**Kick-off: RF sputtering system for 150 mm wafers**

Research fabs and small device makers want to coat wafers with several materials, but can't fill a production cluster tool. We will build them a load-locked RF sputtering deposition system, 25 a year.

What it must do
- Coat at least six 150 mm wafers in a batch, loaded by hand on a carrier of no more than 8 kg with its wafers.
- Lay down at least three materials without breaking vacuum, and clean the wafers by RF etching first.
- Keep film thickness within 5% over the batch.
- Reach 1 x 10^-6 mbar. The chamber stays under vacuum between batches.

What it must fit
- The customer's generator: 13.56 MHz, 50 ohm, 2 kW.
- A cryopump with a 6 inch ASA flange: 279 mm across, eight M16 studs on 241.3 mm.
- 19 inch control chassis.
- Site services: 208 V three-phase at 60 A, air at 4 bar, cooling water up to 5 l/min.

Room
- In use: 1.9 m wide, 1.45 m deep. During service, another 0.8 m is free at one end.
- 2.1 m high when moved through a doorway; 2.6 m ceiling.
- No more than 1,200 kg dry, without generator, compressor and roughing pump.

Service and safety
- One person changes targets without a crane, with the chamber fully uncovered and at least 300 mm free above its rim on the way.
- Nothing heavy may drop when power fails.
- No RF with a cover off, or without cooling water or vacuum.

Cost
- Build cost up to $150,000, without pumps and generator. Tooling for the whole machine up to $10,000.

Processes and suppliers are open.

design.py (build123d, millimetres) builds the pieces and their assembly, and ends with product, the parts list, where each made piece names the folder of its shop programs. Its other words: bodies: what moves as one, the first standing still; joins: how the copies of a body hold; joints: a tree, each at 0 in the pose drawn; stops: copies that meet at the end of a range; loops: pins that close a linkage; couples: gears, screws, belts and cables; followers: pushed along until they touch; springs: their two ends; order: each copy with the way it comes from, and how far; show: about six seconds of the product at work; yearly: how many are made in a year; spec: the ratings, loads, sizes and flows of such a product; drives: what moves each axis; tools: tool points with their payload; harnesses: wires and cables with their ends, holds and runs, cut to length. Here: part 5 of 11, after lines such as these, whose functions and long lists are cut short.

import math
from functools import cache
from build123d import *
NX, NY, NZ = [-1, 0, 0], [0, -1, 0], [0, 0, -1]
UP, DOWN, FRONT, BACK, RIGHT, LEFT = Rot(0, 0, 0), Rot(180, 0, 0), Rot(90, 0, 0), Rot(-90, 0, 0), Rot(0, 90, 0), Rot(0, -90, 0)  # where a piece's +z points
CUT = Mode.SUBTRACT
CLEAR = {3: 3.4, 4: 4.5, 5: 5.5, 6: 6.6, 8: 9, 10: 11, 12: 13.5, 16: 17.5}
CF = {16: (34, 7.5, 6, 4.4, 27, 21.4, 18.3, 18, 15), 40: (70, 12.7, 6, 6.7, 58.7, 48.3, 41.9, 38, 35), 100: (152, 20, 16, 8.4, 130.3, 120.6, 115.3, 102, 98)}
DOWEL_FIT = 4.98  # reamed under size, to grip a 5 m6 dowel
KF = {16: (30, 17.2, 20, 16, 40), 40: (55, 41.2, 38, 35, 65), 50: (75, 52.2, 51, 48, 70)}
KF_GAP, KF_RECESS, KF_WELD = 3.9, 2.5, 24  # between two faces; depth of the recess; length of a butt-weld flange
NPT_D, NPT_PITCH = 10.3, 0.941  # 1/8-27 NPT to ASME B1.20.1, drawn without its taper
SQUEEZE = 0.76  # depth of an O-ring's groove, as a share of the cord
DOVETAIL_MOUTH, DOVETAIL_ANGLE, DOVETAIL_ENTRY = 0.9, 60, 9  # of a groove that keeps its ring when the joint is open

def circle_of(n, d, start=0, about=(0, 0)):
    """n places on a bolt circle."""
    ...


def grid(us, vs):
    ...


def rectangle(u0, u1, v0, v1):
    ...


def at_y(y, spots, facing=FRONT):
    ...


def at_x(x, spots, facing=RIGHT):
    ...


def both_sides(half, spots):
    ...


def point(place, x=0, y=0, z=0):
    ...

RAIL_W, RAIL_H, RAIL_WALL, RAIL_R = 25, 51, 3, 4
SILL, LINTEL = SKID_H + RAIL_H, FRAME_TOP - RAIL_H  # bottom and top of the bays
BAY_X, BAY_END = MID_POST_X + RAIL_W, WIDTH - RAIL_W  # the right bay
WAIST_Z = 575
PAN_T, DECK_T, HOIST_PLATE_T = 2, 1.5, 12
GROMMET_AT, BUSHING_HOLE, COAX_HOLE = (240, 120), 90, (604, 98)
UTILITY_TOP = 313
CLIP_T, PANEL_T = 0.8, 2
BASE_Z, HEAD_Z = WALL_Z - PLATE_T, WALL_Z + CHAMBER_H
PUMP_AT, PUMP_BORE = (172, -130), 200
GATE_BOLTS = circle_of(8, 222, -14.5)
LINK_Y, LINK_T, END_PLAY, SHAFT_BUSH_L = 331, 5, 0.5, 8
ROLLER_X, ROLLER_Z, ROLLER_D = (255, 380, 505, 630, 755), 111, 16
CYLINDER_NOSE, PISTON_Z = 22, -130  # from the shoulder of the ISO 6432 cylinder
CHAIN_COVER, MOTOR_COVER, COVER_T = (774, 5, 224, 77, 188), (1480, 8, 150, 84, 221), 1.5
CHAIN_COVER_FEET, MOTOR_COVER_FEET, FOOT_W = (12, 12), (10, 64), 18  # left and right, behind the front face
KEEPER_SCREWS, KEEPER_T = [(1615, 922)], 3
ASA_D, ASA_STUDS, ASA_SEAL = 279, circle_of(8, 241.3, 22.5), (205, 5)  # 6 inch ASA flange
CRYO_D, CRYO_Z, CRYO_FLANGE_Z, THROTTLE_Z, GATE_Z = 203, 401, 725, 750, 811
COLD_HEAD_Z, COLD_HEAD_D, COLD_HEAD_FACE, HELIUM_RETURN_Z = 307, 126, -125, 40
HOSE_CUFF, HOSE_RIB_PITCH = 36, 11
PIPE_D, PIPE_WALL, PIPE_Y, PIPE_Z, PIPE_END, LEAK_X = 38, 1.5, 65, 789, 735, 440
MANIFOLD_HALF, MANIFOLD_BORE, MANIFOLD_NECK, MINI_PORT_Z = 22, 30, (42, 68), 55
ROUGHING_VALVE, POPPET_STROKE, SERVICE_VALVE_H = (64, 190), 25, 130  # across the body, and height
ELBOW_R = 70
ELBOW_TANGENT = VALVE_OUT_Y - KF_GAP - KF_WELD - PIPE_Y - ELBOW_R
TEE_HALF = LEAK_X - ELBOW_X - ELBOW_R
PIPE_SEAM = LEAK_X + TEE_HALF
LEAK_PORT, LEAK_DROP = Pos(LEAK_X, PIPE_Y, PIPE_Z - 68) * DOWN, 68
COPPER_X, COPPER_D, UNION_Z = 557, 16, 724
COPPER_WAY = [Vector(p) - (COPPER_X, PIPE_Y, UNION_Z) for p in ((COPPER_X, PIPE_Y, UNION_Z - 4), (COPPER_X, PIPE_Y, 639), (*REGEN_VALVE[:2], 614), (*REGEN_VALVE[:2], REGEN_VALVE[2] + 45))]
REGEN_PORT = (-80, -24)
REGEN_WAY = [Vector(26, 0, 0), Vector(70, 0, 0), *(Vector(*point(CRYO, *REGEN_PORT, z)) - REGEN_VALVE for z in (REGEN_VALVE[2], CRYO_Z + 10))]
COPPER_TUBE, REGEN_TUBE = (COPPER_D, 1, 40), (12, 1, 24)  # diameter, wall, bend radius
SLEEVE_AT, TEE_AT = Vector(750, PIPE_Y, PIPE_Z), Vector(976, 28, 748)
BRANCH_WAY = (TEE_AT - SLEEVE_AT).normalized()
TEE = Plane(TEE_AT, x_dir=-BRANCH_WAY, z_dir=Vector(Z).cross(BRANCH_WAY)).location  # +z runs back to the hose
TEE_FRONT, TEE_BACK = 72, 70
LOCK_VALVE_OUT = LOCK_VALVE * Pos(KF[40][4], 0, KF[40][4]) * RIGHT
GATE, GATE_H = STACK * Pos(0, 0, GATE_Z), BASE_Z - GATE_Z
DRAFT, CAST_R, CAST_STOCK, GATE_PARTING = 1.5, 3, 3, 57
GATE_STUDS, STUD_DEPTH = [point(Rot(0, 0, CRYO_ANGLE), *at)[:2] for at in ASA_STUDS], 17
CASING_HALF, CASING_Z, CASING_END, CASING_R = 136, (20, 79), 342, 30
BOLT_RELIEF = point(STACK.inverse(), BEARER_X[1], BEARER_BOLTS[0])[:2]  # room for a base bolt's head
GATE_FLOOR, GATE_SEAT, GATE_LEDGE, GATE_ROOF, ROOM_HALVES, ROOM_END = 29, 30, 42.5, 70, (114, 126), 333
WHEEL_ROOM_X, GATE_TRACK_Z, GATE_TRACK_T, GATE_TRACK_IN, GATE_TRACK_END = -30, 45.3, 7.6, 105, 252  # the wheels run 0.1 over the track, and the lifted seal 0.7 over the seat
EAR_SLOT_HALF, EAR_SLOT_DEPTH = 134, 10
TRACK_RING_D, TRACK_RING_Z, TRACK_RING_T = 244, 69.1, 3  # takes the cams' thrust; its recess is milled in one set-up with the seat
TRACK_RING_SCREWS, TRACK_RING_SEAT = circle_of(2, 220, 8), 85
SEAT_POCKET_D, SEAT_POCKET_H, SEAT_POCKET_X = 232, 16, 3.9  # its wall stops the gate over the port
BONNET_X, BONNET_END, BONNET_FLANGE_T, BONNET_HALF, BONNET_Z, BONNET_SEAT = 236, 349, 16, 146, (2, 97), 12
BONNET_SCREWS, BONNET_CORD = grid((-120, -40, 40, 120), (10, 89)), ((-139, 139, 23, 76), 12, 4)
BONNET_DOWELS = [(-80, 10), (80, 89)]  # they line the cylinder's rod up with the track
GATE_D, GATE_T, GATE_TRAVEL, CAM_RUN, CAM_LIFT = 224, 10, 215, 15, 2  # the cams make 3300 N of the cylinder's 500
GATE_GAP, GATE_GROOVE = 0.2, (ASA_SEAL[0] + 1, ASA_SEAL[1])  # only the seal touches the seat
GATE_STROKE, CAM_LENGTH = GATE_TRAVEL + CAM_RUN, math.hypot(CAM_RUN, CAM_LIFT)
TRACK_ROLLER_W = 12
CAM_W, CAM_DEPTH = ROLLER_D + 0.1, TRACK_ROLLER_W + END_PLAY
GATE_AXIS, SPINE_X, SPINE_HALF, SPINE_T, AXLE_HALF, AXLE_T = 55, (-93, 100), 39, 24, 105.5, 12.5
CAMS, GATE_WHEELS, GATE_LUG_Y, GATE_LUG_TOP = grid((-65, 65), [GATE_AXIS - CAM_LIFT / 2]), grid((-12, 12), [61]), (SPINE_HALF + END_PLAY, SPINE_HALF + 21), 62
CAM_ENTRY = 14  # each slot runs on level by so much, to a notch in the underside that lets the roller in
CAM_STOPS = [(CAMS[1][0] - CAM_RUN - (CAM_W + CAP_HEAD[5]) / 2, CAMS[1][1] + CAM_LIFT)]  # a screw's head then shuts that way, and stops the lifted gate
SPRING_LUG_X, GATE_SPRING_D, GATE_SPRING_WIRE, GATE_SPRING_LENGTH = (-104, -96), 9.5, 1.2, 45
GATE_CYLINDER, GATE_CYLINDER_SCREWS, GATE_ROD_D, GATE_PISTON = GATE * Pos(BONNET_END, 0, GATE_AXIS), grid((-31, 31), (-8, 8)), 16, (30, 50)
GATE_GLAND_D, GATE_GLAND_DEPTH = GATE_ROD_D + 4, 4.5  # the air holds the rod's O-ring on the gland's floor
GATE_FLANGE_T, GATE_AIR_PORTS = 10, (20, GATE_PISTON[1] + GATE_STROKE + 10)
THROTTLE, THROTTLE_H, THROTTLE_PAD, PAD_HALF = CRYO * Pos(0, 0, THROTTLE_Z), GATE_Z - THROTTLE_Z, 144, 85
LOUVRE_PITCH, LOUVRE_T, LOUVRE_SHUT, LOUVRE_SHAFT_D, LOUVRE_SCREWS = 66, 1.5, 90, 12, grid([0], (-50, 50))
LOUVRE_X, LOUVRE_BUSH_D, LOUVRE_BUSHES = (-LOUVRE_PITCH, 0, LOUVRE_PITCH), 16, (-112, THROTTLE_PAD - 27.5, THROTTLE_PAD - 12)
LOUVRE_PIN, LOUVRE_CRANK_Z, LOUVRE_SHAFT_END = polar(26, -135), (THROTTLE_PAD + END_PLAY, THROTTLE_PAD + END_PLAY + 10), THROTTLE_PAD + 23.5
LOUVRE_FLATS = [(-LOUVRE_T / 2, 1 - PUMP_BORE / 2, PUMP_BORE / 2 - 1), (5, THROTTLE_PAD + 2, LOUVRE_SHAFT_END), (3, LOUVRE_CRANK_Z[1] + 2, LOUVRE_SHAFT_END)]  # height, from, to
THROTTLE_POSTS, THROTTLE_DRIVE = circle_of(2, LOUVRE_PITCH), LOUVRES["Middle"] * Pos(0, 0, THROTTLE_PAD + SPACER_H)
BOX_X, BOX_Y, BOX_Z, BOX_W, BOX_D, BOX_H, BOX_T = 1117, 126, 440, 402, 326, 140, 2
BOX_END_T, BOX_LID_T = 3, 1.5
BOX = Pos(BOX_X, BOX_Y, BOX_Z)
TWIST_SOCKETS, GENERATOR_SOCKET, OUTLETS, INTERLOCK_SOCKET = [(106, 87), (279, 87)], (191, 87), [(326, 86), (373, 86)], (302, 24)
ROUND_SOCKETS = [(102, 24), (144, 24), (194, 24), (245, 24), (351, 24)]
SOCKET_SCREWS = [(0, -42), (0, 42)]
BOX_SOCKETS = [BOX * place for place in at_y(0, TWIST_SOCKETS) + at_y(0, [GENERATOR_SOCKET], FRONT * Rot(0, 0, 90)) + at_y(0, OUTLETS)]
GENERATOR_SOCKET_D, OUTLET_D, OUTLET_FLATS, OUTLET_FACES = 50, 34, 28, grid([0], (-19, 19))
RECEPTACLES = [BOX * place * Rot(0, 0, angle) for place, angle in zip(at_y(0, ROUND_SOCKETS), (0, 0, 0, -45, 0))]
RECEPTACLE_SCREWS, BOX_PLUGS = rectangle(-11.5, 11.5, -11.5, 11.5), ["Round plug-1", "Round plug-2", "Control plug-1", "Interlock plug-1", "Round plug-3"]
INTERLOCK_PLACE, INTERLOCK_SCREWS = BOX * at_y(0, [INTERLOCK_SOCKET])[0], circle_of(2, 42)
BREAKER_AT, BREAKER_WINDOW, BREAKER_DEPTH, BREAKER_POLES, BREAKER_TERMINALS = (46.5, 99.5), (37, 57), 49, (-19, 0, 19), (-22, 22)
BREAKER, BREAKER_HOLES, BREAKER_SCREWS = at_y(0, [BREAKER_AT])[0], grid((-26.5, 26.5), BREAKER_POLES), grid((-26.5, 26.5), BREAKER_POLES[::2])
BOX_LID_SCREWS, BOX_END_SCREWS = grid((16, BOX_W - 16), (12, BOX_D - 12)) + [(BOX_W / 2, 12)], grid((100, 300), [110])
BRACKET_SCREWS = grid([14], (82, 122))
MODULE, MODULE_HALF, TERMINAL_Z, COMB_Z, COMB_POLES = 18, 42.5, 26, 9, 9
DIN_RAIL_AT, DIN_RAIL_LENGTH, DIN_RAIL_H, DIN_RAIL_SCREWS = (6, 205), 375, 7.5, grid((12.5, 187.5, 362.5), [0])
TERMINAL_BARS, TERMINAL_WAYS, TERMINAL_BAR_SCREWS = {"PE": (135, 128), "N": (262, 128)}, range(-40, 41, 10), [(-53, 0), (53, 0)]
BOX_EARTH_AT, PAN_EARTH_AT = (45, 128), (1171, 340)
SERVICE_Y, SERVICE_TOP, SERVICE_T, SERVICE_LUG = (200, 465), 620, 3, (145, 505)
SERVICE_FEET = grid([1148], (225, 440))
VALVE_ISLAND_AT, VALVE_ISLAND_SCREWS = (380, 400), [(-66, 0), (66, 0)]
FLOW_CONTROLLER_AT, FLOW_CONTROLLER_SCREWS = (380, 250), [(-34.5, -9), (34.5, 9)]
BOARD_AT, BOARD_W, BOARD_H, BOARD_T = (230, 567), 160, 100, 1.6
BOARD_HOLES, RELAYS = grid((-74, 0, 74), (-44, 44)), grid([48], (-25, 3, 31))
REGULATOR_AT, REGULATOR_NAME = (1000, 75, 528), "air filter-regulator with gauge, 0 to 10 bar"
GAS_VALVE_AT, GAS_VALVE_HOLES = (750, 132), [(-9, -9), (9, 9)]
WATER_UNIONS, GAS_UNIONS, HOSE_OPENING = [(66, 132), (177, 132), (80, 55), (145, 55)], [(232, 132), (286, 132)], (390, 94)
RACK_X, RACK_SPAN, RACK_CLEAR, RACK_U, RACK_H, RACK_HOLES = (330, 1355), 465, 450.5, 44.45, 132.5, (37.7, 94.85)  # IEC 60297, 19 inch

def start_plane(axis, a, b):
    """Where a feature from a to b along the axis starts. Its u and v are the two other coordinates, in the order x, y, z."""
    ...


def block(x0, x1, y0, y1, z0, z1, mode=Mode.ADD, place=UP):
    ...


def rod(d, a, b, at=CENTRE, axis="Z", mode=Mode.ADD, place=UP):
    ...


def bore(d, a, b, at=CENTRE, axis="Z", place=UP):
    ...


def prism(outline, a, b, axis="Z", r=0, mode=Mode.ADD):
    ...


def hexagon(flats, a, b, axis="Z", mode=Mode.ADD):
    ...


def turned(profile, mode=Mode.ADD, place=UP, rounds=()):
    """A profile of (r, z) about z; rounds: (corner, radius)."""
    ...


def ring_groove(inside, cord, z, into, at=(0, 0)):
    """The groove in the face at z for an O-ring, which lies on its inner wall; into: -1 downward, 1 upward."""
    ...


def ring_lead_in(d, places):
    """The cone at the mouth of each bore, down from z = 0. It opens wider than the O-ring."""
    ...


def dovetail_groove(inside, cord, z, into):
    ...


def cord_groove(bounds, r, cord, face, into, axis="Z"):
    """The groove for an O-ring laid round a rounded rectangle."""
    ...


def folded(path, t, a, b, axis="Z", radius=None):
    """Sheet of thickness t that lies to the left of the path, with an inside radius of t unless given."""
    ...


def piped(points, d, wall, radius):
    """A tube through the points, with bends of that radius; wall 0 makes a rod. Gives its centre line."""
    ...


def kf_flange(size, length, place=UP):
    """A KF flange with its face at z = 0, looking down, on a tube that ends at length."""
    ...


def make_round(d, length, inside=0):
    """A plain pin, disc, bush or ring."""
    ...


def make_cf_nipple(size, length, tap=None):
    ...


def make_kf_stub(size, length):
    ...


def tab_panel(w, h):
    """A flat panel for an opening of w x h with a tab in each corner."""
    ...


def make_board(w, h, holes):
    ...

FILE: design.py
def make_elevator_cylinder_rod():
    with BuildPart() as piston:
        rod(24.9, PISTON_Z, PISTON_Z + 12)
        rod(10, PISTON_Z, 2 * CYLINDER_NOSE)
    return piston.part


def mechanism_cover(cover, feet):
    """One blank: sides and top fold back from the front, and a foot folds out from each side."""
    w, d, h = cover[2:]
    t, bend, seam = COVER_T, 2 * COVER_T, 0.8
    folded([(0, d), (0, 0), (w, 0), (w, d)], t, bend, h - bend - t)
    folded([(d, h), (0, h), (0, 0.5)], t, bend + t, w - bend - t, "X")
    block(t + seam, w - t - seam, bend + t, d, h - t, h)
    for x in (0, w - t):
        block(x, x + t, bend + t, d, bend, h)
    for path, y in zip(([(-FOOT_W, 0), (t, 0), (t, 10)], [(w - t, 10), (w - t, 0), (w + FOOT_W, 0)]), feet):
        folded(path, t, y - 5.5, y + 7, "Y")
    bore(CLEAR[4], 0, t, list(zip((-FOOT_W / 2, w + FOOT_W / 2), feet)))


def make_chain_cover():
    with BuildPart() as cover:
        mechanism_cover(CHAIN_COVER, CHAIN_COVER_FEET)
    return cover.part


def make_motor_cover():
    with BuildPart() as cover:
        mechanism_cover(MOTOR_COVER, MOTOR_COVER_FEET)
    return cover.part


def make_cover_keeper():
    with BuildPart() as keeper:
        prism(rectangle(-10, 30, -8, 43), 0, KEEPER_T, r=2)
        bore(CLEAR[5], 0, KEEPER_T)
    return keeper.part

# ---------- Gate valve, throttle and cryopump ----------


def cast_block(bounds, radii, parting, heights, mode=Mode.ADD):
    """A rectangle in the parting plane, with those radii at its two ends, drawn with draft to each of the heights."""
    with BuildPart() as lump:
        for z in heights:
            with BuildPart() as half:
                with BuildSketch(Plane.XY.offset(parting)) as plan:
                    Polygon(*rectangle(*bounds), align=None)
                    for x, r in zip(bounds, radii):
                        fillet(plan.vertices().filter_by_position(Axis.X, x - 0.01, x + 0.01), r)
                extrude(plan.sketch, abs(z - parting), taper=DRAFT)
                fillet(half.edges().group_by(Axis.Z)[-1], CAST_R)
                if z < parting:
                    mirror(about=Plane.XY.offset(parting), mode=Mode.REPLACE)
    add(lump.part, mode=mode)


def cast_round(d, parting, low, high, mode=Mode.ADD):
    """A round that narrows both ways from the parting plane."""
    r = lambda z: d / 2 - abs(z - parting) * math.tan(math.radians(DRAFT))
    turned([(0, low), *[(r(z), z) for z in (low, parting, high)], (0, high)], mode)


def gate_room(mode):
    """Where the gate runs, and the wider way for the carriage's wheels and their track. Nothing bears on it as cast."""
    narrow, wide = ROOM_HALVES
    cast_block((SEAT_POCKET_X - narrow, ROOM_END, -narrow, narrow), (narrow - 1, CASING_R - 9), GATE_PARTING, (GATE_FLOOR, GATE_ROOF), mode)
    cast_block((WHEEL_ROOM_X, GATE_TRACK_END + 16, -wide, wide), (6, 6), GATE_PARTING, (GATE_LEDGE, GATE_ROOF), mode)


def gate_body_outside(body, stock=0):
    """As cast, with that much stock on the two port faces."""
    cast_round(ASA_D, GATE_PARTING, -stock, GATE_H + stock)
    for bounds, heights in (((0, BONNET_X - 2, -CASING_HALF, CASING_HALF), CASING_Z), ((BONNET_X - BONNET_FLANGE_T, BONNET_X + CAST_STOCK, -BONNET_HALF, BONNET_HALF), BONNET_Z)):
        cast_block(bounds, (6, 6), GATE_PARTING, heights)
        fillet(body.edges(Select.NEW), CAST_R)


def make_gate_valve_body():
    with BuildPart() as body:
        gate_body_outside(body)
        gate_room(CUT)
        block(BONNET_X, BONNET_END, -BONNET_HALF, BONNET_HALF, 0, GATE_H, CUT)
        rod(2 * ROOM_HALVES[0] + 2, GATE_FLOOR, GATE_SEAT, [(SEAT_POCKET_X, 0)])
        bore(TRACK_RING_D + 1, GATE_TRACK_Z, TRACK_RING_Z + TRACK_RING_T, [(SEAT_POCKET_X, 0)])
        prism(rectangle(-EAR_SLOT_HALF, EAR_SLOT_HALF, GATE_TRACK_Z, GATE_TRACK_Z + GATE_TRACK_T + 0.1), BONNET_X - EAR_SLOT_DEPTH, BONNET_X, "X", r=3, mode=CUT)
        bore(DOWEL_FIT, BONNET_X - BONNET_FLANGE_T, BONNET_X, BONNET_DOWELS, "X")
        bore(CLEAR[4], GATE_ROOF, GATE_H, TRACK_RING_SCREWS)
        bore(8.5, TRACK_RING_SEAT, GATE_H, TRACK_RING_SCREWS)
        bore(SEAT_POCKET_D, GATE_SEAT, GATE_SEAT + SEAT_POCKET_H, [(SEAT_POCKET_X, 0)])
        bore(PUMP_BORE, 0, GATE_H)
        bore(8, GATE_H - 18, GATE_H, GATE_BOLTS)
        bore(16, 0, STUD_DEPTH + 6, GATE_STUDS)
        bore(20, CASING_Z[1] - 4, CASING_Z[1], [BOLT_RELIEF])
        bore(6, BONNET_X - BONNET_FLANGE_T, BONNET_X, BONNET_SCREWS, "X")
    return body.part


def make_track_ring():
    """The hard face on which the carriage's wheels bear while the cams close the gate."""
    with BuildPart() as ring:
        rod(TRACK_RING_D, 0, TRACK_RING_T, [(SEAT_POCKET_X, 0)])
        bore(PUMP_BORE, 0, TRACK_RING_T)
        bore(4, 0, TRACK_RING_T, TRACK_RING_SCREWS)
    return ring.part


def make_gate_track():
    """One ground horseshoe for the wheels' whole travel. Its bow lies on a shelf that is milled with the seat; its ears lie in slots of the flange, where the bonnet shuts them in."""
    r, ear = TRACK_RING_D / 2 + 0.2, EAR_SLOT_HALF - 3.2
    with BuildPart() as rails:
        with BuildSketch():
            with Locations((SEAT_POCKET_X, 0)):
                Circle(r)
            Polygon(*rectangle(SEAT_POCKET_X, GATE_TRACK_END, -r, r), align=None)
            Polygon(*rectangle(BONNET_X - EAR_SLOT_DEPTH + 0.2, BONNET_X - 0.2, -ear, ear), align=None)
            with Locations((-3, 0)):
                Circle(GATE_TRACK_IN, mode=CUT)
            Polygon(*rectangle(-3, GATE_TRACK_END, -GATE_TRACK_IN, GATE_TRACK_IN), align=None, mode=CUT)
        extrude(amount=GATE_TRACK_T)
    return rails.part


def make_track_roller():
    with BuildPart() as roller:
        rod(ROLLER_D, END_PLAY, TRACK_ROLLER_W - END_PLAY)
        rod(12, 0, TRACK_ROLLER_W)
        bore(5, 0, TRACK_ROLLER_W)
    return roller.part


def bonnet_outside(bonnet):
    """As cast: flange, hood and the cylinder's pad."""
    cast_block((BONNET_X - CAST_STOCK, BONNET_X + BONNET_FLANGE_T, -BONNET_HALF, BONNET_HALF), (6, 6), GATE_PARTING, BONNET_Z)
    for bounds, r, heights in (((BONNET_X + 2, CASING_END, -CASING_HALF, CASING_HALF), CASING_R, CASING_Z), ((ROOM_END, BONNET_END + CAST_STOCK, -42, 42), 6, (GATE_AXIS - 17, GATE_AXIS + 17))):
        cast_block(bounds, (6, r), GATE_PARTING, heights)
        fillet(bonnet.edges(Select.NEW), CAST_R)


def make_gate_bonnet():
    with BuildPart() as bonnet:
        bonnet_outside(bonnet)
        gate_room(CUT)
        block(BONNET_X, BONNET_END, -2 * BONNET_HALF, 2 * BONNET_HALF, 0, GATE_H, Mode.INTERSECT)
        cord_groove(*BONNET_CORD, BONNET_X, 1, "X")
        bore(CLEAR[6], BONNET_X, BONNET_X + BONNET_SEAT, BONNET_SCREWS, "X")
        bore(5.1, BONNET_X, BONNET_X + BONNET_FLANGE_T, BONNET_DOWELS, "X")
        bore(13, BONNET_X + BONNET_SEAT, BONNET_X + BONNET_FLANGE_T + 2, BONNET_SCREWS, "X")
        bore(GATE_ROD_D + 0.5, ROOM_END - 2, BONNET_END, [(0, GATE_AXIS)], "X")
        bore(GATE_GLAND_D, BONNET_END - GATE_GLAND_DEPTH, BONNET_END, [(0, GATE_AXIS)], "X")
        ring_lead_in(GATE_GLAND_D, at_x(BONNET_END, [(0, GATE_AXIS)]))
        bore(5, BONNET_END - 12, BONNET_END, GATE_CYLINDER_SCREWS, "X", Pos(0, 0, GATE_AXIS))
    return bonnet.part


def make_valve_gate():
    """Four lugs carry the cam rollers; the spring pushes on the fifth."""
    with BuildPart() as gate:
        rod(GATE_D, GATE_SEAT + GATE_GAP, GATE_SEAT + GATE_T)
        chamfer(gate.edges().group_by(Axis.Z)[0], 0.5)
        for x, side in grid([x for x, _ in CAMS], (-1, 1)):
            prism(rectangle(x - 9, x + 9, *sorted(side * y for y in GATE_LUG_Y)), GATE_SEAT + GATE_T, GATE_LUG_TOP, r=3)
        prism(rectangle(*SPRING_LUG_X, -12, 12), GATE_SEAT + GATE_T, GATE_LUG_TOP, r=3)
        bore(DOWEL_FIT, -GATE_LUG_Y[1], GATE_LUG_Y[1], CAMS, "Y")
        bore(DOWEL_FIT, *SPRING_LUG_X, [(0, GATE_AXIS)], "X")
        dovetail_groove(*GATE_GROOVE, GATE_SEAT, 1)
        bore(DOVETAIL_ENTRY, GATE_SEAT, GATE_SEAT + SQUEEZE * GATE_GROOVE[1], [(sum(GATE_GROOVE) / 2, 0)])  # lets the cutter in, and vents the groove
    return gate.part


def cam_way(x, z):
    """The middle line of a cam slot: from where the roller stands with the gate shut, up the slope, and out through the underside."""
    entry = x - CAM_RUN - CAM_ENTRY
    return [(x, z), (x - CAM_RUN, z + CAM_LIFT), (entry, z + CAM_LIFT), (entry, GATE_AXIS - SPINE_T / 2 - 1)]


def make_gate_carriage():
    """When the gate has stopped over the port, the carriage runs on, and its sloping slots press the gate down."""
    low, high, axle = GATE_AXIS - SPINE_T / 2, GATE_AXIS + SPINE_T / 2, GATE_WHEELS[1][0] + ROLLER_D / 2 + 2
    with BuildPart() as carriage:
        prism(rectangle(*SPINE_X, -SPINE_HALF, SPINE_HALF), low, high, r=2)
        prism(rectangle(-axle, axle, -AXLE_HALF, AXLE_HALF), low, high, r=0.5)
        fillet(carriage.edges(Select.NEW).filter_by(Axis.Z), 5.5)
        for side in (-1, 1):
            block(*SPINE_X, *sorted((side * SPINE_HALF, side * AXLE_HALF)), low, high - AXLE_T, CUT)
            with BuildSketch(start_plane("Y", side * SPINE_HALF, side * (SPINE_HALF - CAM_DEPTH))) as slots:
                for cam in CAMS:
                    with BuildLine():
                        Polyline(*cam_way(*cam))
                        offset(amount=CAM_W / 2)
                    make_face()
            extrude(slots.sketch, CAM_DEPTH, mode=CUT)
        for place in both_sides(AXLE_HALF, GATE_WHEELS):
            bore(5, -12, 0, place=place)
        for place in both_sides(SPINE_HALF - CAM_DEPTH, CAM_STOPS):
            bore(CLEAR[5], -10, 0, place=place)
            bore(5, -21, 0, place=place)
        bore(GATE_SPRING_D + 0.5, SPINE_X[0], SPRING_LUG_X[1] + GATE_SPRING_LENGTH, [(0, GATE_AXIS)], "X")
        bore(12, SPINE_X[1] - 27, SPINE_X[1], [(0, GATE_AXIS)], "X")
        bore(3, GATE_AXIS, high, [(SPINE_X[1] - 25, 0)])  # vents the thread
    return carriage.part


def make_gate_spring():
    return make_round(GATE_SPRING_D, GATE_SPRING_LENGTH, GATE_SPRING_D - 2 * GATE_SPRING_WIRE)


def make_gate_cylinder_body():
    with BuildPart() as body:
        prism(rectangle(-38, 38, -22, 22), 0, GATE_FLANGE_T, "X", r=4)
        rod(44, GATE_FLANGE_T, GATE_AIR_PORTS[1] + 10, axis="X")
        rod(14, -26, 0, grid(GATE_AIR_PORTS, [0]))
        bore(GATE_ROD_D + 0.1, 0, GATE_PISTON[0], axis="X")
        bore(40, GATE_PISTON[0], GATE_PISTON[1] + GATE_STROKE, axis="X")
        bore(CLEAR[5], 0, GATE_FLANGE_T, GATE_CYLINDER_SCREWS, "X")
    return body.part


def make_gate_cylinder_rod():
    shoulder = SPINE_X[1] - BONNET_END
    with BuildPart() as piston:
        rod(12, shoulder - 22, shoulder, axis="X")
        rod(GATE_ROD_D, shoulder, GATE_PISTON[0], axis="X")
        rod(39.9, *GATE_PISTON, axis="X")
    return piston.part


def throttle_outside(body, stock=0):
    """As cast, with that much stock on the two port faces."""
    mid = THROTTLE_H / 2
    cast_round(ASA_D, mid, -stock, THROTTLE_H + stock)
    cast_block((-PAD_HALF, PAD_HALF, 0, THROTTLE_PAD + CAST_STOCK), (4, 4), mid, (mid - 19, mid + 19))
    fillet(body.edges(Select.NEW), CAST_R)


def make_throttle_body():
    mid = THROTTLE_H / 2
    with BuildPart() as body:
        throttle_outside(body)
        block(-ASA_D, ASA_D, THROTTLE_PAD, ASA_D, 0, THROTTLE_H, CUT)
        bore(PUMP_BORE, 0, THROTTLE_H)
        bore(LOUVRE_BUSH_D, LOUVRE_BUSHES[0], THROTTLE_PAD, grid(LOUVRE_X, [mid]), "Y")
        ring_lead_in(LOUVRE_BUSH_D, at_y(THROTTLE_PAD, grid(LOUVRE_X, [mid]), BACK))
        bore(6, THROTTLE_PAD - 13, THROTTLE_PAD, THROTTLE_POSTS, "Y", Pos(0, 0, mid))
        bore(CLEAR[16], 0, THROTTLE_H, ASA_STUDS)
        ring_groove(*ASA_SEAL, 0, 1)
        ring_groove(*ASA_SEAL, THROTTLE_H, -1)
    return body.part


def make_louvre_shaft():
    """One long flat for the louvre, and one each for the set screws of crank and coupling."""
    r, end, shoulder = LOUVRE_SHAFT_D / 2, LOUVRE_BUSHES[0] + END_PLAY, LOUVRE_CRANK_Z[1]
    with BuildPart() as shaft:
        turned([(0, end), (r - 0.5, end), (r, end + 0.5), (r, shoulder - 0.5), (r - 0.5, shoulder), (4, shoulder), (4, LOUVRE_SHAFT_END - 0.5), (3.5, LOUVRE_SHAFT_END), (0, LOUVRE_SHAFT_END)])
        for x, *span in LOUVRE_FLATS:
            block(x, r, -r, r, *span, CUT)
        bore(4, -r, r, LOUVRE_SCREWS, "X")
    return shaft.part


def make_louvre(offset):
    """As much of its strip of the bore as can turn in it."""
    r, half = PUMP_BORE / 2 - 1.5, LOUVRE_PITCH / 2 - 0.5
    chord = math.sqrt(r ** 2 - (offset + 3) ** 2)
    with BuildPart() as louvre:
        rod(2 * r, -LOUVRE_T / 2, LOUVRE_T / 2, [(offset, 0)], "X")
        block(-LOUVRE_T, LOUVRE_T, -half, half, -chord, chord, Mode.INTERSECT)
        bore(CLEAR[4], -LOUVRE_T, LOUVRE_T, LOUVRE_SCREWS, "X")
    return louvre.part


def make_louvre_crank():
    with BuildPart() as crank:
        rod(26, *LOUVRE_CRANK_Z)
        with BuildSketch(Plane.XY.offset(LOUVRE_CRANK_Z[0])) as arm:
            SlotCenterPoint([v / 2 for v in LOUVRE_PIN], LOUVRE_PIN, 16)
        extrude(arm.sketch, LOUVRE_CRANK_Z[1] - LOUVRE_CRANK_Z[0])
        fillet(crank.edges(Select.NEW).filter_by(Axis.Z), 6)
        bore(LOUVRE_SHAFT_D, *LOUVRE_CRANK_Z)
        bore(6, *LOUVRE_CRANK_Z, [LOUVRE_PIN])
        bore(5, 0, 14, [(0, sum(LOUVRE_CRANK_Z) / 2)], "X")
    return crank.part


def make_louvre_link():
    with BuildPart() as link:
        with BuildSketch() as outline:
            SlotCenterToCenter(2 * LOUVRE_PITCH, 16)
        extrude(outline.sketch, LINK_T)
        bore(10, 0, LINK_T, grid(LOUVRE_X, [0]))
    return link.part


def make_throttle_drive_case():
    with BuildPart() as case:
        prism(rectangle(-42, 42, -25, 25), 0, 5, r=8)
        turned([(0, 5), (24, 5), (24, 40), (22, 42), (0, 42)])
        bore(8.1, 0, 30.1)
        bore(CLEAR[6], 0, 5, THROTTLE_POSTS)
    return case.part


def make_throttle_drive_shaft():
    with BuildPart() as shaft:
        rod(8, -20, 30)
        block(3, 5, -4, 4, -20, -6, CUT)
    return shaft.part


def helium_return(head, mode=Mode.ADD):
    rod(20, head + HELIUM_RETURN_Z - 10, head + CRYO_Z - 25 - COLD_HEAD_Z, mode=mode)
    rod(14, -190, 0, [(0, head + HELIUM_RETURN_Z)], "Y", mode)


def make_cryopump_vessel():
    r, flange, top = CRYO_D / 2, CRYO_FLANGE_Z - CRYO_Z, THROTTLE_Z - CRYO_Z
    with BuildPart() as vessel:
        turned([(0, -25), (45, -25), (45, 0), (r, 0), (r, flange), (ASA_D / 2, flange), (ASA_D / 2, top), (r - 2, top), (r - 2, 12), (0, 12)], rounds=[(3, 8)])
        rod(24, -34, 0, [(74, -28)])  # relief valve
        rod(28, -70, -20, [(74, -34)], "Y")
        rod(44, -52, -47, [(74, -34)], "Y")
        turned([(r - 1, 10), (r + 1, 11), (r + 1, 14), (r - 1, 15)])  # the floor's weld
        bore(CLEAR[16], flange, top, ASA_STUDS)
        bore(REGEN_TUBE[0], 0, 12, [REGEN_PORT])
        turned([(0, 12), (28, 12), (28, 90), (92, 90), (92, 335), (90, 335), (90, 94), (14, 94), (14, 325), (0, 325)])  # displacer and radiation shield
        for z in (170, 210, 250):
            turned([(10, z + 20), (62, z), (62, z + 2), (10, z + 22)])  # cold cones
        block(-91, 91, -2, 2, 318, 330)
        for inner in (20, 42, 64):
            turned([(inner, 335), (inner + 22, 315), (inner + 22, 317), (inner, 337)])  # inlet baffle
        head = COLD_HEAD_Z - CRYO_Z
        block(0, 20, -52, -30, head + 55, head + 80)  # helium supply: port, line and coupling
        piped([(x, y, head + z) for x, y, z in ((10, -50, 62), (10, -75, 62), (10, -125, 88), (-72, -160, 92), (-72, -200, 92))], 12, 0, 18)
        helium_coupling(-72, -238, head + 92)
        helium_return(head)
        helium_coupling(0, -225, head + HELIUM_RETURN_Z)
    return vessel.part


def make_cold_head():
    with BuildPart() as head:
        rod(COLD_HEAD_D - 16, COLD_HEAD_FACE, -45, axis="Y")
        rod(COLD_HEAD_D, COLD_HEAD_FACE, COLD_HEAD_FACE + 14, axis="Y")
        prism(rectangle(-50, 50, -50, 55), -52, CRYO_Z - 25 - COLD_HEAD_Z, r=14)
        block(0, 20, -52, -30, 55, 80, CUT)
        helium_return(0, CUT)
        rod(9, COLD_HEAD_FACE - 4, COLD_HEAD_FACE, circle_of(10, COLD_HEAD_D - 16), "Y")
        for screw in circle_of(10, COLD_HEAD_D - 16):
            prism(circle_of(6, 5.5, about=screw), COLD_HEAD_FACE - 4, COLD_HEAD_FACE - 1, "Y", mode=CUT)
    return head.part


def helium_coupling(x, y, z):
    turned([(7, 0), (12, 0), (12, 22), (15, 22), (15, 32), (11, 32), (11, 50), (0, 50), (0, 10), (7, 10)], place=Pos(x, y, z) * BACK)


def make_pump_stud():
    with BuildPart() as stud:
        rod(16, -150, 0)
    return stud.part

# ---------- Roughing lines and valves ----------


def make_roughing_manifold():
    half, top = MANIFOLD_HALF, BASE_Z + 10 - PIPE_Z
    with BuildPart() as manifold:
        block(-half, half, -half, half, -26, MANIFOLD_NECK[1])
        rod(*MANIFOLD_NECK, top)
        bore(MANIFOLD_BORE, -KF[40][3] / 2, top)
        bore(MANIFOLD_BORE, -half, 0, axis="X")
        bore(KF[40][2], -half, 3 - half, axis="X")
        bore(CF[16][8], -half, 0, [(0, MINI_PORT_Z)], "Y")
        bore(CF[16][7], -half, 3 - half, [(0, MINI_PORT_Z)], "Y")
        bore(NPT_D, 0, half, [(0, 20)], "X")
    return manifold.part


def make_kf40_flange():
    return make_kf_stub(40, KF_WELD)


def make_cf16_nipple():
    return make_cf_nipple(16, 25, 4)


def valve_levels(size):
    """Heights of an angle valve's seat and of its bonnet's top."""
    reach, tube = KF[size][4], KF[size][2]
    return reach - tube / 2 - 2, reach + tube / 2 + 16


def angle_valve(size, body, high):
    """Bellows-sealed, air to open, spring to shut; its seat port looks down at z = 0."""
    seat, bonnet = valve_levels(size)
    kf_flange(size, seat - 2)
    rod(body, seat - 3, bonnet - 8)
    rod(body + 6, bonnet - 8, bonnet)
    rod(body - 2, bonnet, high - 6)
    rod(10, bonnet, high)
    bore(body - 5, seat, bonnet - 11)
    bore(KF[size][3], seat - 4, seat)


def make_roughing_valve(size):
    (body, high), reach, bonnet = ROUGHING_VALVE, KF[size][4], valve_levels(size)[1]
    with BuildPart() as valve:
        kf_flange(size, reach, Pos(reach, 0, reach) * LEFT)
        angle_valve(size, body, high)
        bore(KF[size][3], 0, body / 2 + 1, [(0, reach)], "X")
        bore(10.1, reach, bonnet)
        bore(body - 10, bonnet, bonnet + 10 + POPPET_STROKE)
    return valve.part


def make_valve_poppet(size):
    seat, bonnet = valve_levels(size)
    with BuildPart() as poppet:
        rod(KF[size][3] + 8, seat, seat + 6)
        rod(10, seat, bonnet)
        rod(ROUGHING_VALVE[0] - 10.1, bonnet, bonnet + 10)
    return poppet.part


def make_service_valve():
    reach = KF[16][4]
    with BuildPart() as valve:
        rod(14, 0, reach, [(0, reach)], "X")
        angle_valve(16, 38, SERVICE_VALVE_H)
        bore(4.6, 0, reach, [(0, reach)], "X")
    return valve.part


def make_ion_gauge():
    with BuildPart() as gauge:
        kf_flange(16, 26)
        rod(34, 25, 70)
        prism(rectangle(-29, 29, -29, 29), 70, 150, r=6)
    return gauge.part


def make_kf_blank():
    with BuildPart() as blank:
        kf_flange(50, 7)
        rod(KF[50][2] - 1, 2.5, 7)
    return blank.part


def make_weld_elbow():
    with BuildPart() as elbow:
        with BuildSketch(Plane.XZ) as section:
            with Locations((-ELBOW_R, 0)):
                Circle(PIPE_D / 2)
                Circle(PIPE_D / 2 - PIPE_WALL, mode=CUT)
        revolve(axis=Axis.Z, revolution_arc=90)
        extrude(section.sketch, amount=-ELBOW_TANGENT)
    return elbow.part


def make_leak_port_tee():
    """Its flange lies at z = 0; its run is butt-welded between the elbow and the pipe."""
    run = [(0, LEAK_DROP)]
    with BuildPart() as tee:
        add(make_cf_nipple(40, LEAK_DROP - 6, 6))
        rod(PIPE_D, -TEE_HALF, TEE_HALF, run, "X")
        bore(PIPE_D - 2 * PIPE_WALL, -TEE_HALF, TEE_HALF, run, "X")
        bore(32, 0, LEAK_DROP)
    return tee.part


def make_roughing_pipe():
    with BuildPart() as pipe:
        rod(PIPE_D, 0, PIPE_END - PIPE_SEAM, axis="X")
        bore(PIPE_D - 2 * PIPE_WALL, 0, PIPE_END - PIPE_SEAM, axis="X")
        bore(COPPER_D, -PIPE_D, 0, [(COPPER_X - PIPE_SEAM, 0)])
    return pipe.part

def make_regeneration_stub():
    return make_round(COPPER_D, PIPE_Z - 16 - UNION_Z - 4, COPPER_D - 3)


def make_tube_union():
    with BuildPart() as union:
        rod(21, -22, 22)
        for z in (-22, 8):
            hexagon(25, z, z + 14)
        hexagon(24, -4, 4)
        bore(COPPER_D - 3, -4, 4)
        bore(COPPER_D, 4, 22)
        bore(COPPER_D, -22, -4)
    return union.part


def make_copper_line():
    with BuildPart() as line:
        piped(COPPER_WAY, *COPPER_TUBE)
    return line.part


def make_regeneration_valve():
    with BuildPart() as valve:
        rod(28, -22, 42, axis="X")
        rod(40, -22, -13, axis="X")  # bonnet
        rod(36, 26, 38, axis="X")  # union nut
        rod(18, 0, 45)
        hexagon(25, 45, 63)
        bore(COPPER_D, 45, 63)
        bore(12, 26, 42, axis="X")
        bore(10, 0, 45)
        bore(10, -5, 26, axis="X")
    return valve.part


def make_regeneration_tube():
    with BuildPart() as tube:
        piped(REGEN_WAY, *REGEN_TUBE)
    return tube.part


def make_rubber_sleeve():
    with BuildPart() as sleeve:
        piped([(-52, 0, 0), (0, 0, 0), BRANCH_WAY * 52], 62, 12, 60)
    return sleeve.part


def make_hose_clamp():
    with BuildPart() as clamp:
        turned(rectangle(31, 31.8, -6, 6))
        with PolarLocations(31.4, 14, 25, 98):  # the slots that the worm pulls on
            Box(3, 1.6, 7, mode=CUT)
        rod(10, -12, 12, [(36, 0)], "Y")
        with Locations((36, 12, 0)):
            Box(10, 3, 1.2, mode=CUT)
    return clamp.part


def make_branch_pipe():
    with BuildPart() as pipe:
        rod(PIPE_D, 0, (TEE_AT - SLEEVE_AT).length - 15, axis="X")
        bore(PIPE_D - 2 * PIPE_WALL, 0, 300, axis="X")
        bore(KF[50][2], -30, 30)
    return pipe.part


def make_pump_tee():
    with BuildPart() as tee:
        kf_flange(50, TEE_FRONT + TEE_BACK, Rot(0, 0, 180))
        bore(PIPE_D - 2 * PIPE_WALL, 0, 30, [(0, TEE_FRONT)], "X")
    return tee.part


def make_lock_hose_end():
    with BuildPart() as spigot:
        kf_flange(40, 20)
        turned([(17.5, 16), (19, 16), (25.5, 22), (25.5, 55), (24, 55), (24, 24), (17.5, 18)])
    return spigot.part


def make_lock_hose():
    way = [point(TEE, z=38), point(TEE, z=110), (875, 310, 770), point(LOCK_VALVE_OUT, z=95), point(LOCK_VALVE_OUT, z=KF_GAP + 24)]
    with BuildPart() as hose:
        middle = piped([Vector(p) - TEE_AT for p in way], 62, 5.5, 70)
        for along in range(HOSE_CUFF, int(middle.length) - HOSE_CUFF, HOSE_RIB_PITCH):
            t = along / middle.length
            turned([(29, -3), (33, -1), (33, 1), (29, 3)], place=Plane(middle @ t, z_dir=middle % t).location)
    return hose.part

# ---------- Power box ----------


def receptacle_screws():
    """Four to each receptacle, but two to the interlock's."""
    return [socket * Pos(*at) for socket, plug in zip(RECEPTACLES, BOX_PLUGS) for at in RECEPTACLE_SCREWS[::2 if plug == "Interlock plug-1" else 1]]


def outlet_faces(play, top, mode=Mode.ADD, place=UP):
    """The two faces of a NEMA 5-15 duplex outlet, or their openings."""
    with BuildSketch(Plane(place).offset(-BOX_T)) as faces:
        with Locations(OUTLET_FACES):
            Circle((OUTLET_D + play) / 2)
        with Locations([(x, y + side * (OUTLET_FLATS + play + 5) / 2) for x, y in OUTLET_FACES for side in (-1, 1)]):
            Rectangle(OUTLET_D, 5, mode=CUT)
    extrude(faces.sketch, BOX_T + top, mode=mode)


def make_power_box():
    with BuildPart() as box:
        folded([(20, BOX_H), (0, BOX_H), (0, 0), (BOX_D, 0), (BOX_D, BOX_H), (BOX_D - 20, BOX_H)], BOX_T, 0, BOX_W, "X")
        with Locations(BREAKER):
            Box(*BREAKER_WINDOW, 2 * BOX_T, mode=CUT)
        bore(CLEAR[3], -BOX_T, 0, BREAKER_HOLES, place=BREAKER)
        bore(32, 0, BOX_T, [(45, 36)], "Y")  # for the M32 gland of the site's cable
        bore(40.5, 0, BOX_T, TWIST_SOCKETS, "Y")
        bore(GENERATOR_SOCKET_D + 0.5, 0, BOX_T, [GENERATOR_SOCKET], "Y")
        for place in at_y(0, OUTLETS):
            outlet_faces(0.5, 0, CUT, place)
        bore(CLEAR[3], 0, BOX_T, [point(BOX.inverse() * screw)[::2] for screw in receptacle_screws()], "Y")
        bore(3, -BOX_T, 0, INTERLOCK_SCREWS, place=BOX.inverse() * INTERLOCK_PLACE)
        bore(22.5, 0, BOX_T, ROUND_SOCKETS + [INTERLOCK_SOCKET], "Y")
        bore(CLEAR[3], 0, BOX_T, [point(BOX.inverse() * socket, *spot)[::2] for socket in BOX_SOCKETS for spot in SOCKET_SCREWS], "Y")
        bore(3.5, 0, BOX_T, grid((GENERATOR_SOCKET[0] - 42, GENERATOR_SOCKET[0] + 42), (66, 108)), "Y")
        bore(4, BOX_H - BOX_T, BOX_H, BOX_LID_SCREWS)
        bore(4, 0, BOX_T, DIN_RAIL_SCREWS, place=Pos(*DIN_RAIL_AT))
        for at in TERMINAL_BARS.values():
            bore(4, 0, BOX_T, TERMINAL_BAR_SCREWS, place=Pos(*at))
        bore(CLEAR[6], 0, BOX_T, [BOX_EARTH_AT])
    return box.part


def make_power_box_end():
    with BuildPart() as end:
        prism(rectangle(BOX_T, BOX_D - BOX_T, BOX_T, BOX_H - BOX_T), 0, BOX_END_T, "X", r=BOX_T)
        bore(5, 0, BOX_END_T, BOX_END_SCREWS + BRACKET_SCREWS, "X")
        bore(CLEAR[4], 0, BOX_END_T, [(BOARD_AT[0] + y - BOX_Y, BOARD_AT[1] + z - BOX_Z) for y, z in BOARD_HOLES if z < 0], "X")  # for the tips of the relay board's standoffs
    return end.part


def make_power_box_lid():
    with BuildPart() as lid:
        prism(rectangle(0.5, BOX_W, 0, BOX_D), 0, BOX_LID_T, r=2)
        bore(CLEAR[4], 0, BOX_LID_T, BOX_LID_SCREWS)
    return lid.part


def make_box_bracket():
    span = BAY_END - BOX_X - BOX_W
    with BuildPart() as bracket:
        folded([(0, 26), (0, 0), (span - 2, 0), (span - 2, -26)], 2, 62, 156)
        prism([(4, 62), (span - 4, 122), (span, 122), (span, 62)], -30, 30, "Y", mode=CUT)
        prism([(0, BOX_H), (4, BOX_H), (span - 4, 156), (0, 156)], -30, 30, "Y", mode=CUT)
        bore(CLEAR[5], 0, 2, BRACKET_SCREWS, "X")
        bore(CLEAR[5], span - 2, span, [(-16, WAIST_Z + 10 - BOX_Z)], "X")
    return bracket.part


def make_din_rail():
    with BuildPart() as rail:
        folded([(-17.5, DIN_RAIL_H - 1), (-13.5, DIN_RAIL_H - 1), (-13.5, 0), (13.5, 0), (13.5, DIN_RAIL_H - 1), (17.5, DIN_RAIL_H - 1)], 1, 0, DIN_RAIL_LENGTH, "X", 0.8)
        bore(CLEAR[4], 0, 1, DIN_RAIL_SCREWS)
    return rail.part


@cache
def make_module(poles, toggle=True):
    """A housing to DIN 43880 on the rail's top at z = 0; each terminal takes a wire, and a comb's pin under it."""
    half, xs = MODULE * poles / 2 - 0.1, [MODULE * (k - (poles - 1) / 2) for k in range(poles)]
    with BuildPart() as module:
        prism(rectangle(-MODULE_HALF, MODULE_HALF, -5, 44), -half, half, "X", r=2)
        prism(rectangle(-22.5, 22.5, 40, 62), -half, half, "X", r=2)
        block(-half, half, -17.5, 17.5, -1, 0, CUT)
        prism([(-16.7, -1), (-16.7, -2.5), (-17.5, -5), (17.5, -5), (16.7, -2.5), (16.7, -1)], -half, half, "X", mode=CUT)
        if toggle:
            prism([(-6, 62), (8, 62), (12, 71), (7, 73)], 2 - half, half - 2, "X")
        bore(7, 36, 44, grid(xs, (-35, 35)))
        for side in (-1, 1):
            bore(9, side * (MODULE_HALF - 2), side * MODULE_HALF, grid(xs, [TERMINAL_Z]), "Y")
            for x in xs:
                block(x - 2, x + 2, side * (MODULE_HALF - 12), side * MODULE_HALF, COMB_Z - 0.75, COMB_Z + 0.75, CUT)
    return module.part


def make_main_breaker():
    """Lies on its side behind the window, which its face fills"""
    half_w, half_h = (size / 2 - 0.2 for size in BREAKER_WINDOW)
    with BuildPart() as breaker:
        prism(rectangle(-32, 32, -half_h, half_h), -BREAKER_DEPTH, -BOX_T, r=1.5)
        block(-half_w, half_w, -half_h, half_h, -BOX_T, 0)
        prism([(-5, 0), (7, 0), (12, 9), (6, 11)], BREAKER_POLES[0] - 4, BREAKER_POLES[-1] + 4, "Y")
        bore(3, -BOX_T - 7, -BOX_T, BREAKER_HOLES)
        bore(9, -BREAKER_DEPTH, 2 - BREAKER_DEPTH, grid(BREAKER_TERMINALS, BREAKER_POLES))
    return breaker.part


def make_comb_busbar():
    with BuildPart() as comb:
        prism(rectangle(-12, 0, -8, 8), 1 - MODULE * COMB_POLES / 2, MODULE * COMB_POLES / 2 - 1, "X", r=1.5)
        with Locations((0, 5.5)), GridLocations(MODULE, 0, COMB_POLES, 1):
            Box(4, 11, 1.5)
    return comb.part


def make_terminal_bar():
    with BuildPart() as bar:
        prism(rectangle(-59, 59, -7, 7), 0, 3, r=3)
        block(-47, 47, -7, 7, 3, 20)
        bore(7, -7, -5, grid(TERMINAL_WAYS, [11]), "Y")
        bore(6, 16, 20, grid(TERMINAL_WAYS, [0]))
        bore(CLEAR[4], 0, 3, TERMINAL_BAR_SCREWS)
    return bar.part


def socket_strap():
    block(-9, 9, -48, 48, -BOX_T - 3, -BOX_T)
    bore(3, -BOX_T - 3, -BOX_T, SOCKET_SCREWS)


def locking_slots(r, width, face, depth):
    with BuildSketch(Plane.XY.offset(face)) as slots:
        for angle in (10, 130, 250):
            SlotArc(Edge.make_circle(r, start_angle=angle, end_angle=angle + 40), width)
    extrude(slots.sketch, depth, dir=NZ, mode=CUT)


def make_twist_socket():
    with BuildPart() as socket:
        socket_strap()
        rod(40, -32, 3)
        locking_slots(11, 2.5, 3, 15)
    return socket.part


def make_generator_socket():
    with BuildPart() as socket:
        socket_strap()
        rod(40, -32, -BOX_T)
        turned([(0, -BOX_T), (GENERATOR_SOCKET_D / 2, -BOX_T), (GENERATOR_SOCKET_D / 2, 30), (2.5, 30), (2.5, 38), (0, 41)], rounds=[(2, 1.5)])
        locking_slots(14, 3, 30, 18)
    return socket.part


def make_duplex_outlet():
    with BuildPart() as outlet:
        socket_strap()
        block(-17, 17, -34, 34, -24, -BOX_T)
        outlet_faces(0, 2)
        for x, y in grid((-6.4, 6.4), (-22, 16)):
            block(x - 1, x + 1, y - 4, y + 4, -14, 2, CUT)
        bore(5, -14, 2, [(0, -10), (0, 28)])
    return outlet.part


def make_mains_plug():
    with BuildPart() as plug:
        turned([(0, 0), (19, 0), (19, 44), (0, 44)], rounds=[(2, 6)])
        for x in (-6.4, 6.4):
            block(x - 1, x + 1, -7, 1, -15, 0)
        rod(5, -15, 0, [(0, 9)])
    return plug.part


def make_interlock_socket():
    with BuildPart() as socket:
        prism([(-33, 0), (0, -21), (33, 0), (0, 21)], 0, 1.5, r=8)
        rod(28, 0, 6)
        rod(22, -18, 0)
        bore(3, 0, 6, circle_of(4, 14))
        bore(CLEAR[3], 0, 1.5, INTERLOCK_SCREWS)
    return socket.part


def make_round_socket():
    """Its square flange lies behind the panel."""
    with BuildPart() as socket:
        rod(22, -18, 18)
        prism(rectangle(-14, 14, -14, 14), -BOX_T - 3, -BOX_T, r=2.5)
        bore(3, -BOX_T - 3, -BOX_T, RECEPTACLE_SCREWS)
        bore(1.6, 8, 18, circle_of(6, 10))
    return socket.part


def make_round_plug(d):
    """Fluted coupling ring, back shell and cable clamp."""
    r = d / 2
    with BuildPart() as plug:
        turned([(11, 7), (r, 7), (r, 24), (r - 2.5, 24), (r - 2.5, 40), (r - 1.5, 40), (r - 1.5, 47), (r - 6.5, 58), (0, 58), (0, 18), (11, 18)])
        bore(2, 10, 21, circle_of(12, d + 1))
        block(-r, r, -3, 3, 41, 47)
    return plug.part

# ---------- Air, gas and water ----------


def make_service_plate():
    foot = SILL + PAN_T
    on_wall = lambda at, spots: [(at[0] + y, at[1] + z - foot) for y, z in spots]
    with BuildPart() as plate:
        folded([(-SERVICE_T, SERVICE_TOP - foot), (-SERVICE_T, 0), (45, 0)], SERVICE_T, *SERVICE_Y, "Y", 4)
        prism(rectangle(SERVICE_LUG[0], SERVICE_Y[0] + 10, SERVICE_LUG[1] - foot, SERVICE_TOP - foot), -SERVICE_T, 0, "X", r=3)
        bore(CLEAR[4], 0, SERVICE_T, [(x - BOX_X, y) for x, y in SERVICE_FEET])
        bore(CLEAR[5], -SERVICE_T, 0, on_wall((BOX_Y, BOX_Z), BOX_END_SCREWS), "X")
        bore(CLEAR[4], -SERVICE_T, 0, on_wall(FLOW_CONTROLLER_AT, FLOW_CONTROLLER_SCREWS), "X")
        bore(4, -SERVICE_T, 0, on_wall(VALVE_ISLAND_AT, VALVE_ISLAND_SCREWS) + on_wall(BOARD_AT, BOARD_HOLES), "X")
    return plate.part


def make_valve_island():
    with BuildPart() as island:
        block(-20, 0, -72, 72, -30, 30)
        bore(9, -20, -12, VALVE_ISLAND_SCREWS, "X")
        for k in range(10):
            block(-52, -20, 12 * k - 59, 12 * k - 49, -28, 45)
        rod(9, -64, -52, grid(range(-54, 55, 12), (-14, 8)), "X")
        rod(12, -84, -72, [(-10, -15)], "Y")
        bore(CLEAR[4], -20, 0, VALVE_ISLAND_SCREWS, "X")
    return island.part


def make_flow_controller():
    with BuildPart() as controller:
        block(-25, 0, -41, 41, -14.25, 14.25)
        block(-120, -25, -38, 38, -14, 14)
        rod(14, -62, 62, [(-12.7, 0)], "Y")
        bore(4.6, -62, 62, [(-12.7, 0)], "Y")
        bore(4, -6, 0, FLOW_CONTROLLER_SCREWS, "X")
    return controller.part


def make_gas_inlet_valve():
    with BuildPart() as valve:
        block(-14, 14, -14, 14, 0, 26)
        rod(14, -44, 0, [(0, 13)], "X")
        rod(14, 0, 36, [(0, 13)], "Y")
        turned([(0, 26), (9, 26), (9, 46), (18, 46), (18, 82), (6, 86), (6, 98), (0, 98)])
        bore(4.6, -44, 3, [(0, 13)], "X")
        bore(4, 0, 36, [(0, 13)], "Y")
        bore(4, 0, 8, GAS_VALVE_HOLES)
    return valve.part


def make_interlock_board():
    return make_board(BOARD_W, BOARD_H, BOARD_HOLES)


def make_relay():
    with BuildPart() as relay:
        block(-14.5, 14.5, -12.5, 12.5, 0, 6)
        prism(rectangle(-14, 14, -10.75, 10.75), 6, 42, r=1.5)
    return relay.part


def make_tube_splitter():
    with BuildPart() as splitter:
        rod(8, -16, 4)
        prism(rectangle(-13, 13, -6.5, 6.5), 4, 32, r=6)
        bore(6, -16, 10)
        block(-8.5, 8.5, -1.8, 1.8, 7, 14, CUT)
        bore(6, 10, 32, [(-6.5, 0), (6.5, 0)])
    return splitter.part


def make_air_inlet_lug():
    with BuildPart() as lug:
        block(0, 17, RAIL_W - REGULATOR_AT[1], 12, -10, 10)
        bore(10, 0, 17, axis="X")
    return lug.part


def make_air_elbow():
    with BuildPart() as elbow:
        rod(10, -8, 4, axis="X")
        block(0, 18, -7, 7, -7, 7)
        rod(13, -26, -7, [(11, 0)])
        bore(6, -8, 12, axis="X")
        bore(6, -26, 0, [(11, 0)])
    return elbow.part


def make_regulator_body():
    with BuildPart() as body:
        prism(rectangle(-22, 22, -21, 21), -18, 18, r=5)
        turned([(0, 18), (21, 18), (21, 45), (17, 50), (17, 82), (0, 82)], rounds=[(4, 4)])
        rod(13, -46, -22, axis="X")
        rod(44, -41, -23, [(0, -6)], "Y")
        rod(14, -23, -20, [(0, -6)], "Y")
        bore(10, 12, 22, axis="X")
        bore(6, -46, 12, axis="X")
        turned([(0, -92), (5, -92), (5, -80), (17, -80), (17, -18), (0, -18)], rounds=[(3, 10)])  # the filter's bowl
        for angle in range(0, 360, 90):  # windows in the bowl's guard
            with BuildSketch(Plane.XZ.rotated((0, 0, angle)).offset(15)) as window:
                with Locations((0, -50)):
                    SlotOverall(30, 7, rotation=90)
            extrude(window.sketch, 3, mode=CUT)
        bore(38, -41, -38, [(0, -6)], "Y")
    return body.part


def make_gauge_dial():
    with BuildPart() as dial:
        rod(38, 0, 1)
        for angle in range(-45, 226, 27):
            block(13, 17, -0.3, 0.3, 0.6, 1, CUT, Rot(0, 0, angle))
        block(-4, 15, -0.6, 0.6, 1, 1.6, place=Rot(0, 0, 215))
    return dial.part


def make_utility_panel():
    with BuildPart() as panel:
        tab_panel(BAY_END - BAY_X, UTILITY_TOP - SILL)
        bore(16.5, 0, PANEL_T, WATER_UNIONS + GAS_UNIONS)
        bore(22, 0, PANEL_T, [(123, 132)])  # spare water inlet
        bore(42, 0, PANEL_T, [(274, 56)])  # liquid nitrogen
        bore(BUSHING_HOLE, 0, PANEL_T, [HOSE_OPENING])
        for x, y in ((213, 67), (235, 45)):
            prism(rectangle(x - 6, x + 6, y - 2.5, y + 2.5), 0, PANEL_T, r=2.4, mode=CUT)
    return panel.part

# ---------- Controls on the operator's side ----------


@cache
def make_rack_chassis():
    """19 inch, 3 U; its ears lie on y = 0."""
    with BuildPart() as chassis:
        block(-222, 222, -215, 0, 2, RACK_H - 2)
        block(-241, 241, 0, 3, 0, RACK_H)
        for x in range(30, 190, 16):
            block(x, x + 5, -215, -213, 35, 100, CUT)
        for x in (-203, 203):  # handles
            piped([(x, 2, 22), (x, 32, 22), (x, 32, RACK_H - 22), (x, 2, RACK_H - 22)], 8, 0, 10)
        prism(rectangle(30, 175, 65, 110), 2, 3, "Y", r=3, mode=CUT)  # display
        with Locations((102.5, 4, 38)), GridLocations(25, 0, 6, 1):
            Box(18, 4, 14)
        rod(24, 3, 18, grid((-20, -75), [80]), "Y")
        rod(6, 3, 5, grid(range(-90, 0, 20), [38]), "Y")
        block(-168, -146, 3, 8, 50, 80)  # mains switch
        bore(7, 0, 3, grid((-RACK_SPAN / 2, RACK_SPAN / 2), RACK_HOLES), "Y")
    return chassis.part
